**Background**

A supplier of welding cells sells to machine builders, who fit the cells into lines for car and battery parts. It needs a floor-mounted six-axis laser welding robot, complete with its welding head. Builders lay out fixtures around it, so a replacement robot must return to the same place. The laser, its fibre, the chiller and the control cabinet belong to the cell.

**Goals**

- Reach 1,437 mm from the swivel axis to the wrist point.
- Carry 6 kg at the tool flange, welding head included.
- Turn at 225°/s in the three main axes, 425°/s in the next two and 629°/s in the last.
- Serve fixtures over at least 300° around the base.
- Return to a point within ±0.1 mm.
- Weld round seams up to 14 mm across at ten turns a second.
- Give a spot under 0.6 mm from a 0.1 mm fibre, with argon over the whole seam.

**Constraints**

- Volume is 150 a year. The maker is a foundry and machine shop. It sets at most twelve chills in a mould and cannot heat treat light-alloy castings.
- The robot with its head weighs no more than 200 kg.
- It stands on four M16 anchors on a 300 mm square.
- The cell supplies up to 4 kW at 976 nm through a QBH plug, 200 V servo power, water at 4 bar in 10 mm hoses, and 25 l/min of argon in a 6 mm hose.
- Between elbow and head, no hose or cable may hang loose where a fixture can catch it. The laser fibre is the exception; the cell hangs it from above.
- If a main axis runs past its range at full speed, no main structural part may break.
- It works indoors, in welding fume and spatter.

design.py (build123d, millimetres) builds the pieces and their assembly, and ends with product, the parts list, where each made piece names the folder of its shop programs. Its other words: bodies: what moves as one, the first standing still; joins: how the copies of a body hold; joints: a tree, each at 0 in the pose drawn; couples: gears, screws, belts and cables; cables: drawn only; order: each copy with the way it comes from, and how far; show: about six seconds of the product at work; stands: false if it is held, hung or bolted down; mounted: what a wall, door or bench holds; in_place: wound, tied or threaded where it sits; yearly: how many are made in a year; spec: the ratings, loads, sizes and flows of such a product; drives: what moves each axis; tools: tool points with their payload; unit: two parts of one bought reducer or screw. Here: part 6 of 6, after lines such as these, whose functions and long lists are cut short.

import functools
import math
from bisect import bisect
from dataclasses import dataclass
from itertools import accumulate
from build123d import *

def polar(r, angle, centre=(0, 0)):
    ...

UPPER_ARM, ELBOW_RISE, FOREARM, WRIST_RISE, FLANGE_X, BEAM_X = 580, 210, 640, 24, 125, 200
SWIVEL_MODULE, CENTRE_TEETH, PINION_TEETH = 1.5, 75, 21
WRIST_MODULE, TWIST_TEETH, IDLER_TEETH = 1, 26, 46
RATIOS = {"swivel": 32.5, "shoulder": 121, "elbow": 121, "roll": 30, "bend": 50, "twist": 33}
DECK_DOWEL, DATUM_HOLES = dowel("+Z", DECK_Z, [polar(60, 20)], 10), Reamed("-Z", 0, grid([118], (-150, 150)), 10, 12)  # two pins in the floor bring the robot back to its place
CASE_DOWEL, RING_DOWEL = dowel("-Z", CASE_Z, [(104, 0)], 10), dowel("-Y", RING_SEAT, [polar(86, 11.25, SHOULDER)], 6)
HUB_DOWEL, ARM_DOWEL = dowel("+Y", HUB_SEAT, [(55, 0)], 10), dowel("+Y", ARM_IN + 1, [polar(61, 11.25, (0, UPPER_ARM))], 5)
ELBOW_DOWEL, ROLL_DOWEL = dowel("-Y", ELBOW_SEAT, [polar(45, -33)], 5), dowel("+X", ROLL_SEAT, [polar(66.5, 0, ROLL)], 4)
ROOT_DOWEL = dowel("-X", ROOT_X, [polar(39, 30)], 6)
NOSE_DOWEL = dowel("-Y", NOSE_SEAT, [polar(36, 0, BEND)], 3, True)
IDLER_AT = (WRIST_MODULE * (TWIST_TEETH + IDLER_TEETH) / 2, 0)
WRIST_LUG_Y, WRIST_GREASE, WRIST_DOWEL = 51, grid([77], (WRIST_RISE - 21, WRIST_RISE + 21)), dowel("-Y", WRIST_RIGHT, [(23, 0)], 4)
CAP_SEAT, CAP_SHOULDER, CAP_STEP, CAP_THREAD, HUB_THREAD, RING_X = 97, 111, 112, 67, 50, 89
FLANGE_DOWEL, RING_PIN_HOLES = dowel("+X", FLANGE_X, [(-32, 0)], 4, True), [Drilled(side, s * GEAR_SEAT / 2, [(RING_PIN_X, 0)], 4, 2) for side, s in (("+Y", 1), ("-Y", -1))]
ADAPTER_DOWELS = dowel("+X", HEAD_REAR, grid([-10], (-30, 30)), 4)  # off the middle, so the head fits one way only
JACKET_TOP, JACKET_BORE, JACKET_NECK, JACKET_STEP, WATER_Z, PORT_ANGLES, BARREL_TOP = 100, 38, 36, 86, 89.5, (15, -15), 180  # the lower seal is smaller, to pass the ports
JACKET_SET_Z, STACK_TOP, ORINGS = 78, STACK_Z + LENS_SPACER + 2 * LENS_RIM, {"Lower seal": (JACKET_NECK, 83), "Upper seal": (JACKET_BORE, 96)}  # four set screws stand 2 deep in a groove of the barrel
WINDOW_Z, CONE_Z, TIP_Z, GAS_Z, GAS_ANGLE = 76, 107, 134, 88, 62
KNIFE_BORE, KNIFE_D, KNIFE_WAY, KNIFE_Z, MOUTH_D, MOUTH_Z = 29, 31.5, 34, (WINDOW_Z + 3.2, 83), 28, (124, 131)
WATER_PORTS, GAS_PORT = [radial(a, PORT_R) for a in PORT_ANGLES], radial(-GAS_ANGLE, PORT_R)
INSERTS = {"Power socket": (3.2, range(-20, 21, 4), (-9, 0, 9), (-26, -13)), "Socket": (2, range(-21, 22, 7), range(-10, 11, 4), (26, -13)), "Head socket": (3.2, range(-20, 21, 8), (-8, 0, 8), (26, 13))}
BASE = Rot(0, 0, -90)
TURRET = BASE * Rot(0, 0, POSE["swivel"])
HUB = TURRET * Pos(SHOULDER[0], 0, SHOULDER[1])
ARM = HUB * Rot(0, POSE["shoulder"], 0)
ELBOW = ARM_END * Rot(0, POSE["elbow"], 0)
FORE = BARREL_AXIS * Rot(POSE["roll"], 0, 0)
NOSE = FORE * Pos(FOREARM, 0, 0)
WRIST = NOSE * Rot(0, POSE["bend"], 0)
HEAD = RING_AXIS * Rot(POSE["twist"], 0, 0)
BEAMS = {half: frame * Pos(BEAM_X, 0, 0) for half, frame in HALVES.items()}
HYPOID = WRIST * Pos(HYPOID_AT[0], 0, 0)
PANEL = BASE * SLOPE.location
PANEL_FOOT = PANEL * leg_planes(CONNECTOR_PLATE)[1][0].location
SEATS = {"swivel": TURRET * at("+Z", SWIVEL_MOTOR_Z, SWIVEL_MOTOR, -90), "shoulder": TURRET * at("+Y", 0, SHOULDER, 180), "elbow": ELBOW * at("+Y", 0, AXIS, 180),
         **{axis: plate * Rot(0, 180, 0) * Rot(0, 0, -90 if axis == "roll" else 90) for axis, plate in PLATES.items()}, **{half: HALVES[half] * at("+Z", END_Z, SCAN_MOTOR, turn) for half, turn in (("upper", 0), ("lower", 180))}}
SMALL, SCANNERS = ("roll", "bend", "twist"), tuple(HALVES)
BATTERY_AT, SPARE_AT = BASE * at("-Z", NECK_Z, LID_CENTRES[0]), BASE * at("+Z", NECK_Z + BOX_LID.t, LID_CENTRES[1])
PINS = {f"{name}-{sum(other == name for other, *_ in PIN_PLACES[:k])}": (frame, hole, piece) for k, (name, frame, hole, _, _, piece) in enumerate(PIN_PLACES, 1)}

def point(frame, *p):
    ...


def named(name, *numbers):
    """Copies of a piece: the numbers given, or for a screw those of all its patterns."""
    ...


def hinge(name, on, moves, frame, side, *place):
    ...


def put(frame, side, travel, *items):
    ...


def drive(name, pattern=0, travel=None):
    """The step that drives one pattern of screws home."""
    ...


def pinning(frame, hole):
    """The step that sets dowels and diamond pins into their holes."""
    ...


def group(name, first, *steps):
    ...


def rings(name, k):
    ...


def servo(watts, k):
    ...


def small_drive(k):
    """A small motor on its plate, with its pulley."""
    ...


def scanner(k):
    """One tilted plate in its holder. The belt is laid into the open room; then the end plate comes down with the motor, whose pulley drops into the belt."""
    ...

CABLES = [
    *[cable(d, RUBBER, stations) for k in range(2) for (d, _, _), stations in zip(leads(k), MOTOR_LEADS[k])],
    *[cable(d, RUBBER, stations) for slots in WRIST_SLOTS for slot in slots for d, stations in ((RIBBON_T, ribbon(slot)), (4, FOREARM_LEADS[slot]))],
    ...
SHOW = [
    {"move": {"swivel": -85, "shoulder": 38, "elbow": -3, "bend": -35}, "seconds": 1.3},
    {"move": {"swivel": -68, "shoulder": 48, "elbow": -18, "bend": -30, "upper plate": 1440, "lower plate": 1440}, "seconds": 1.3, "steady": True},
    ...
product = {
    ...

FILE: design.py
    # Screws and ring nuts are set with thread locker, plugs and fittings with sealant, and the faces round grease rooms with liquid gasket; none is drawn
    "joins": [
        *[[f"{a}-1", f"{b}-1", "press"] for a, b in (
            ("Cable tube", "Base"), ("Stop sleeve", "Swivel stop"), ("Shoulder sleeve", "Shoulder stop"), ("Elbow bumper", "Elbow stop"), ("Switch grommet", "Connector box"), ("Swivel seal", "Turret"), ("Outer ring 6807", "Turret"), ("Inner ring 6807", "Swivel pinion"),
            ("Elbow seal", "Elbow housing"), ("Conduit grommet", "Elbow housing"), ("Outer ring 6812", "Elbow housing"), ("Inner ring 6812", "Hollow shaft"), ("Rear liner", "Hollow shaft"), ("Front liner", "Hollow shaft"),
            ("Outer ring 6800", "Wrist body"), ("Idler pin", "Wrist body"), ("Inner ring 688", "Idler pin"), ("Outer ring 688", "Idler"), ("Rear seal", "Wrist body"), ("Pinion gear", "Hypoid pinion"),
            *[pair for size in ("708", "798") for pair in ((f"Inner ring {size}", "Hypoid pinion"), (f"Outer ring {size}", "Cartridge"))], ("Sealing cap", "Cartridge"), ("Hypoid ring", "Flange"), ("Flange seal", "Wrist cap"),
            ("Dust cap", "Fibre socket"), ("Air knife", "Nozzle"))],
        ["Outer ring 6800-2", "Bend input-1", "glue"],
        *[[f"{a}-{k}", f"{b}-1", "press"] for k in (1, 2) for a, b in (
            ("Inner ring 6800", "Twist shaft"), ("Inner ring 6810", "Flange"), ("Outer ring 6810", "Wrist cap"), ("Ring pin", "Hypoid ring"), ("Ring pin", "Flange"), ("Outer ring 6708", "Head body"), ("Outer ring 6709", "Head body"))],
        *[[f"{a}-{k}", f"{b}-{k}", "press"] for k in (1, 2) for a, b in (("Inner ring 6708", "Plate holder"), ("Inner ring 6709", "Plate holder"))],
        *[[f"Snap ring-{k}", f"Plate holder-{k}", "snap"] for k in (1, 2)],
        *[[name, f"{piece}-1", "press" if name.startswith("Dowel") else "glue"] for name, (_, _, piece) in PINS.items()],
        *[[f"Lid stud-{k}", f"Box lid-{(k + 1) // 2}", "press"] for k in range(1, 5)],
        ["Spring bush-1", "Hollow shaft-1", "snap"], ["Tube liner-1", "Cable tube-1", "glue"], ["Slot grommet-1", "Head body-1", "glue"],
        ["Swivel stop-1", "Base-1", "glue"], ["Shoulder stop-1", "Upper arm-1", "glue"],  # a retaining compound that lets a bent pin be pulled
        *[[f"Step down fitting-{k}", "Union clamp-1", "clamp"] for k in (1, 2)],
        *[[f"{name}-{k}", f"Plate holder-{k}", "glue"] for name in ("Tilted plate", "Retaining ring") for k in (1, 2)],
    ],
    "joints": [
        hinge("swivel", "base", "turret", TURRET, "+Z", 0, 0, 122),
        hinge("centre gear", "turret", "centre gear", TURRET, "+Z", 0, 0, 140),
        hinge("swivel rotor", "turret", "swivel rotor", SEATS["swivel"], "+Z"),
        hinge("shoulder", "turret", "upper arm", HUB, "+Y", 0, -42, 0),
        hinge("shoulder rotor", "turret", "shoulder rotor", SEATS["shoulder"], "+Z"),
        hinge("elbow", "upper arm", "elbow", ELBOW, "+Y", 0, -46, 0),
        hinge("elbow rotor", "elbow", "elbow rotor", SEATS["elbow"], "+Z"),
        hinge("roll", "elbow", "forearm", FORE, "+X", 198, 0, 0),
        hinge("roll wave generator", "elbow", "roll wave generator", FORE, "+X", 180, 0, 0),
        hinge("roll rotor", "elbow", "roll rotor", SEATS["roll"], "-Z"),
        hinge("bend", "forearm", "wrist", NOSE, "+Y", 0, -66, 0),
        hinge("bend wave generator", "forearm", "bend wave generator", NOSE, "+Y", 0, -76, 0),
        hinge("bend rotor", "forearm", "bend rotor", SEATS["bend"], "+Z"),
        hinge("twist", "wrist", "head", HEAD, "+X", CAP_SEAT + 7, 0, 0),
        hinge("hypoid pinion", "wrist", "hypoid pinion", HYPOID, "+Y", 0, -62, 0),
        hinge("idler", "wrist", "idler", WRIST, "+Y", IDLER_AT[0], -41.5, 0),
        hinge("twist shaft", "wrist", "twist shaft", WRIST, "+Y", 0, -48.5, 0),
        hinge("twist rotor", "forearm", "twist rotor", SEATS["twist"], "+Z"),
        *[hinge(f"{half} plate", "head", f"{half} holder", BEAMS[half], "+Z", 0, 0, 27) for half in SCANNERS],
        *[hinge(f"{half} rotor", "head", f"{half} rotor", SEATS[half], "+Z") for half in SCANNERS],
    ],
    "couples": [
        {"follows": "centre gear", "drive": "swivel", "ratio": RATIOS["swivel"], "between": ["Swivel sleeve-1", "Swivel carrier-1"], "unit": True},
        {"follows": "swivel rotor", "drive": "centre gear", "ratio": -CENTRE_TEETH / PINION_TEETH, "between": ["Swivel pinion-1", "Centre gear-1"]},
        {"follows": "shoulder rotor", "drive": "shoulder", "ratio": RATIOS["shoulder"], "between": ["Shoulder input-1", "Shoulder output-1"], "unit": True},
        {"follows": "elbow rotor", "drive": "elbow", "ratio": RATIOS["elbow"], "between": ["Elbow input-1", "Elbow carrier-1"], "unit": True},
        {"follows": "roll wave generator", "drive": "roll", "ratio": -RATIOS["roll"], "between": ["Roll input-1", "Roll output-1"], "unit": True},
        {"follows": "roll rotor", "drive": "roll wave generator", "between": ["Motor pulley-1", "Roll pulley-1"], "belt": "Roll belt-1"},
        {"follows": "bend wave generator", "drive": "bend", "ratio": -RATIOS["bend"], "between": ["Bend input-1", "Bend output-1"], "unit": True},
        {"follows": "bend rotor", "drive": "bend wave generator", "between": ["Motor pulley-2", "Bend pulley-1"], "belt": "Bend belt-1"},
        {"follows": "hypoid pinion", "drive": "twist", "ratio": RATIOS["twist"], "between": ["Hypoid pinion-1", "Hypoid ring-1"], "unit": True},
        {"follows": "idler", "drive": "hypoid pinion", "ratio": -TWIST_TEETH / IDLER_TEETH, "between": ["Idler-1", "Pinion gear-1"]},
        {"follows": "twist shaft", "drive": "idler", "ratio": -IDLER_TEETH / TWIST_TEETH, "between": ["Twist shaft-1", "Idler-1"]},
        {"follows": "twist rotor", "drive": "twist shaft", "between": ["Motor pulley-3", "Twist pulley-1"], "belt": "Twist belt-1"},  # the belt passes the bend, so its motor must turn with that axis too
        *[{"follows": f"{half} rotor", "drive": f"{half} plate", "between": [f"Scan pulley-{k}", f"Plate holder-{k}"], "belt": f"Scan belt-{k}"} for k, half in enumerate(SCANNERS, 1)],
    ],
    # Torques: the motor's, times the ratio, less a fifth to two fifths for the gearing, or the limit of the reducer and its bearings.
    "drives": [
        {"joint": "swivel", "by": ["Stator 750 W-1", "Rotor 750 W-1"], "rated": 220, "peak": 660, "speed": 225, "brake": True},
        {"joint": "shoulder", "by": ["Stator 1600 W-1", "Rotor 1600 W-1"], "rated": 490, "peak": 1450, "speed": 225, "brake": True},
        {"joint": "elbow", "by": ["Stator 750 W-2", "Rotor 750 W-2"], "rated": 230, "peak": 610, "speed": 225, "brake": True},
        {"joint": "roll", "by": ["Stator 150 W-1", "Rotor 150 W-1"], "rated": 20, "peak": 56, "speed": 425, "brake": True},
        {"joint": "bend", "by": ["Stator 100 W-1", "Rotor 100 W-1"], "rated": 18, "peak": 44, "speed": 425, "brake": True},
        {"joint": "twist", "by": ["Stator 100 W-2", "Rotor 100 W-2"], "rated": 9, "peak": 15, "speed": 629, "brake": True, "with": "bend"},
        *[{"joint": f"{half} plate", "by": [f"Stator 30 W-{k}", f"Rotor 30 W-{k}"], "rated": 0.2, "peak": 0.55, "speed": 6000, "brake": False} for k, half in enumerate(SCANNERS, 1)],
    ],
    "tools": [{"on": "Flange-1", "at": point(HEAD, FLANGE_X, 0, 0), "payload_kg": 6}],
    "cables": CABLES,
    "order": [
        {"put": ["Base-1"]},
        put(BASE, "+Z", 150, "Cable tube"), put(BASE, "-Z", 210, "Tube liner"), pinning(BASE, DECK_DOWEL), put(BASE, "+Z", 100, "Swivel stop"), put(BASE, "+Z", 40, "Stop sleeve"),
        group("swivel reducer", ["Swivel carrier", "Swivel case", "Swivel sleeve"], put(BASE, "+Z", 25, "Centre gear"), drive("Centre gear screw")),
        group("turret", ["Turret"], pinning(TURRET, CASE_DOWEL), pinning(TURRET, RING_DOWEL), put(BASE, "-Z", 50, "Swivel seal"), put(BASE, "-Z", 50, "@swivel reducer"), drive("Swivel case screw")),
        put(BASE, "-X", 60, "Connector box"), drive("Box screw"), drive("Earth screw"), put(BASE, "-X", 160, "Base cable clamp"), drive("Base clamp screw"),
        *[group(f"lid {k}", [("Box lid", k)], put(frame, "-Z", 10, ("Lid stud", 2 * k - 1, 2 * k)), put(frame, "+Z", 10, case), put(frame, "+Z", 10, ("Nut", 2 * k - 1, 2 * k)))
          for k, frame, case in ((1, BATTERY_AT, "Encoder battery"), (2, SPARE_AT, "Spare socket cap"))],
        put(BASE, "+Z", 30, "@lid 1"), put(BASE, "+Z", 10, "@lid 2"), drive("Lid screw"), put(BASE, "+Z", 15, "Switch grommet"), put(BASE, "+Z", 30, "Overrun switch"), drive("Switch screw"),
        group("connector plate", ["Connector plate"], put(PANEL, "-Z", 10, "Earth lug"), drive("Earth stud screw")), put(PANEL, "+Z", 30, "@connector plate"), drive("Panel screw"),
        put(PANEL, "+Z", 30, *INSERTS), drive("Socket screw"), put(PANEL, "+Z", 10, "Inlet cover"), drive("Inlet cover screw"), put(PANEL_FOOT, "+Z", 20, ("Water inlet", 1, 2), "Air inlet"),
        put(BASE, "+Z", 140, "@turret"), drive("Carrier screw"), put(BASE, "+Z", 150, "Turret cable clamp"), drive("Turret clamp screw"), put(BASE, "-Z", 15, "Bottom plate"), drive("Bottom screw"),
        group("swivel pinion", ["Swivel pinion"], put(BASE, "-Z", 45, *rings("6807", 1))),
        group("swivel motor", servo(750, 1), put(BASE, "-Z", 40, "@swivel pinion"), drive("Pinion set screw", 0, 15)), put(BASE, "+Z", 160, "@swivel motor"), drive("Swivel motor screw"),
        put(BASE, "+Z", 30, ("Eye bolt", 1, 2)), put(TURRET, "+Y", 15, "Grease nipple"), put(BASE, "+Z", 15, ("Grease nipple", 2)), drive("Grease plug screw", 1), drive("Grease plug screw", 2), drive("Blanking screw", 2),
        put(BASE, "+Z", 10, "Bay cover"), drive("Bay screw"), put(TURRET, "-Y", 10, "Side cover"), drive("Side screw"),
        put(TURRET, "-Y", 80, "Shoulder case", "Shoulder output", "Shoulder input"), drive("Shoulder case screw"), put(TURRET, "+Y", 60, *servo(1600, 1)), drive("Shoulder motor screw"),
        group("upper arm", ["Upper arm"], pinning(ARM, HUB_DOWEL), pinning(ARM, ARM_DOWEL), put(ARM, "+Y", 90, "Shoulder stop"), put(ARM, "+Y", 45, "Shoulder sleeve"), put(ARM, "+Y", 20, "Elbow stop"), drive("Elbow bumper screw"), put(ARM, "+Y", 20, "Elbow bumper"),
              put(ARM, "+Y", 20, "Elbow case", "Elbow carrier", "Elbow input"), drive("Elbow ring screw")),
        put(ARM, "-Y", 90, "@upper arm"), drive("Hub screw"), put(ARM, "-Y", 60, "Hub cap"), drive("Hub cap screw"),
        group("arm cover", ["Arm cover"], put(ARM, "+Y", 10, ("Harness tie", 1, 2))), put(ARM, "-Y", 65, "@arm cover"), drive("Arm cover screw"),
        group("upper clamp", ["Union clamp"], put(ARM, "+Z", 30, ("Step down fitting", 1, 2))), put(ARM, "-Y", 10, "Hose clamp"), put(ARM, "-Y", 10, "@upper clamp"), drive("Hose clamp screw"),
        group("elbow", ["Elbow housing"], pinning(ELBOW, ELBOW_DOWEL), pinning(ELBOW, ROLL_DOWEL), put(ELBOW, "-Y", 10, "Elbow seal"), put(ELBOW, "-Y", 15, "Blanking plug"), drive("Blanking screw"), drive("Blanking screw", 1),
              put(ELBOW, "-Z", 15, "Lead gland"), put(ELBOW, "+Y", 70, "Lead tie"), drive("Grease plug screw"), put(ELBOW, "+Y", 90, "Long grease nipple"), put(ELBOW, "+X", 130, "Lead cassette"), drive("Cassette screw")),
        put(ELBOW, "+Y", 90, "@elbow"), drive("Elbow carrier screw"), put(ELBOW, "+Y", 120, *servo(750, 2)), drive("Elbow motor screw"),
        *small_drive(1),
        group("roll reducer", ["Roll case", "Roll output", "Roll input"], put(ELBOW, "-X", 25, "Roll pulley"), drive("Roll set screw"), drive("Roll set screw", 1)), put(ELBOW, "+X", 80, "@roll reducer"), drive("Roll case screw"), {"put": ["Roll belt-1"], "in_place": "threaded"},
        put(ELBOW, "+X", 10, "Hatch"), drive("Hatch screw"), put(ELBOW, "+Y", 10, "Barrel cover"), drive("Barrel cover screw"), put(ELBOW, "-Y", 10, "Neck cover"), drive("Neck cover screw"),
        group("hollow shaft", ["Hollow shaft"], put(FORE, "+Y", 15, "Rear liner"), put(FORE, "+Z", 15, "Front liner")), put(ELBOW, "+X", 150, "@hollow shaft"),
        group("forearm", ["Forearm"], pinning(FORE, ROOT_DOWEL), pinning(FORE, NOSE_DOWEL), put(FORE, "-Y", 45, ("Coupler", 2, 3), ("Earth lug", 2)), drive("Coupler screw", 1), drive("Coupler screw", 2), drive("Bond screw")),
        put(FORE, "+X", 50, "@forearm"), drive("Root screw"), put(ELBOW, "-X", 20, *rings("6812", 1)), put(FORE, "+X", 190, "Spring bush"), put(ELBOW, "-X", 20, "Clamp base"), drive("Clamp base screw"),
        put(ELBOW, "+Y", 10, "Duct cover"), drive("Duct screw"), put(ELBOW, "-Y", 15, "Conduit grommet"),
        group("battery box", ["Elbow lid"], put(ELBOW, "-X", 10, ("Gland", 1, 2)), put(ELBOW, "+X", 10, ("Board post", 1, 2, 3, 4), "Coupler"), drive("Coupler screw"), put(ELBOW, "+X", 10, "Battery board"), drive("Board screw")),
        put(ELBOW, "-X", 50, "@battery box"), drive("Elbow lid screw"), put(ELBOW, "+Y", 10, "Box cover"), drive("Box cover screw"), put(ELBOW, "+Y", 15, ("Blanking plug", 2)),
        group("bend reducer", ["Bend case", "Bend output", "Bend input"], put(FORE, "-Y", 20, "Bend pulley"), drive("Pulley set screw", 5, 15), drive("Pulley set screw", 6, 15)), put(FORE, "-Y", 50, "@bend reducer"), drive("Bend case screw"),
        group("hypoid pinion", ["Hypoid pinion"], put(WRIST, "-Y", 45, "Pinion gear")),
        group("cartridge", ["Cartridge"], put(WRIST, "+Y", 10, *rings("708", 1)), put(WRIST, "+Y", 35, "@hypoid pinion"), put(WRIST, "-Y", 35, "Pinion spacer"),
              put(WRIST, "-Y", 15, *rings("798", 1)), put(WRIST, "-Y", 15, "Pinion washer"), drive("Pinion tail screw", 0, 20), put(WRIST, "-Y", 10, "Sealing cap")),
        group("idler", ["Idler"], put(WRIST, "+Y", 10, *rings("688", 1))),
        group("wrist", ["Wrist body"], pinning(WRIST, WRIST_DOWEL), put(WRIST, "+X", 40, "Rear seal"), put(WRIST, "+Y", 15, ("Wrist plug", 1, 2)), put(WRIST, "-Y", 10, "Cartridge shim"), put(WRIST, "-Y", 45, "@cartridge"), drive("Cartridge screw"),
              put(WRIST, "-Y", 25, "Idler pin"), put(WRIST, "+Y", 20, *rings("6800", 1))),
        put(WRIST, "+Y", 40, "@wrist"), drive("Wrist screw"), put(WRIST, "+Y", 85, "Twist shaft"), put(FORE, "-Y", 25, *rings("6800", 2)), put(WRIST, "+Y", 15, "Idler spacer"), put(WRIST, "+Y", 20, "@idler"),
        put(WRIST, "+Y", 10, "Idler washer"), drive("Idler screw"), put(WRIST, "+Y", 10, "Gear cover"), drive("Gear cover screw"), put(FORE, "-Y", 15, "Twist spacer"),
        group("flange", ["Wrist cap"], put(WRIST, "-X", 30, *rings("6810", 2)), put(WRIST, "-X", 20, *rings("6810", 1)), put(WRIST, "-X", 10, "Bearing nut"), put(WRIST, "+X", 15, "Flange seal"), put(WRIST, "+X", 65, "Flange"),
              put(WRIST, "-X", 40, "Flange nut"), put(WRIST, "-X", 40, "Hypoid ring"), put(HEAD, "+Y", 20, "Ring pin"), put(HEAD, "-Y", 20, ("Ring pin", 2)), pinning(HEAD, FLANGE_DOWEL)),
        put(WRIST, "+X", 10, "Cap shim"), put(WRIST, "+X", 40, "@flange"), drive("Wrist cap screw"),
        *small_drive(2), {"put": ["Bend belt-1"], "in_place": "threaded"}, put(FORE, "-Y", 15, "Twist pulley"), drive("Pulley set screw", 7, 22), drive("Pulley set screw", 8, 22), *small_drive(3), {"put": ["Twist belt-1"], "in_place": "threaded"},
        put(FORE, "-Y", 30, "Forearm cover"), drive("Forearm cover screw"), put(FORE, "+Y", 20, "Spring guide"), drive("Guide screw"),
        group("adapter", ["Adapter"], pinning(HEAD, ADAPTER_DOWELS)), put(HEAD, "+X", 10, "@adapter"), drive("Adapter screw"),
        put(ELBOW, "+Y", 30, "Spring clamp"), drive("Spring clamp screw"), put(HEAD, "+Y", 45, ("Spring clamp", 2)), drive("Spring clamp screw", 1),
        group("head body", ["Head body"], put(HEAD, "-X", 55, ("Earth lug", 3)), drive("Head earth screw"), put(HEAD, "-Y", 10, "Slot grommet")),
        put(HEAD, "+X", 45, "@head body"), drive("Head screw"), put(HEAD, "+X", 45, "Head shield"), drive("Shield screw"), drive("Shield screw", 1), *scanner(1), *scanner(2),
        put(HEAD, "+Z", 10, "Water jacket"), drive("Jacket screw"),
        group("barrel", ["Barrel"], *[{"put": named(name), "in_place": "opened"} for name in ORINGS], *[put(HEAD, "-Z", 40, item) for item in ("Collimating lens", "Lens spacer", "Focusing lens", "Lens cushion", "Lens ring")],
              put(HEAD, "+Z", 15, "Fibre socket"), put(HEAD, "+Z", 10, "Dust cap")),
        put(HEAD, "+Z", 35, "@barrel"), *[drive("Barrel set screw", k) for k in range(4)], put(BEAMS["upper"], WATER_PORTS[0], 10, ("Head fitting", 1)), put(BEAMS["upper"], WATER_PORTS[1], 10, ("Head fitting", 2)),
        group("window holder", ["Window holder"], {"put": named("Neck seal"), "in_place": "opened"}), put(HEAD, "-Z", 10, "@window holder"), drive("Window holder screw"), put(BEAMS["lower"], GAS_PORT, 10, ("Head fitting", 3)),
        group("nozzle", ["Nozzle"], put(HEAD, "+Z", 60, "Air knife"), put(HEAD, "+Z", 10, "Window seal"), put(HEAD, "+Z", 10, "Shield window")), put(HEAD, "-Z", 40, "@nozzle"),
        group("bracket", ["Side bracket"], put(HEAD, "+Y", 40, "Pointer"), drive("Pointer screw")), put(HEAD, "-Y", 20, "@bracket"), put(HEAD, "-Y", 35, "Junction box"), drive("Bracket screw"),
    ],
    "show": SHOW,
    "stands": False,
    "mounted": ["Base-1"],
    "spec": {
        "grams": 174500,  # the arm's 170 kg and the head's 4.5
        "volts": 200,
        "flows": [{"of": "water", "bar": 4, "in": point(BEAMS["upper"], *polar(38, PORT_ANGLES[0]), WATER_Z), "out": point(BEAMS["upper"], *polar(38, PORT_ANGLES[1]), WATER_Z), "bore": 2},
                  {"of": "argon shield gas", "bar": 6, "in": point(BEAMS["lower"], *polar(38, -GAS_ANGLE), GAS_Z), "out": point(BEAMS["lower"], 0, 0, MOUTH_Z[1]), "bore": 1}],
    },
}
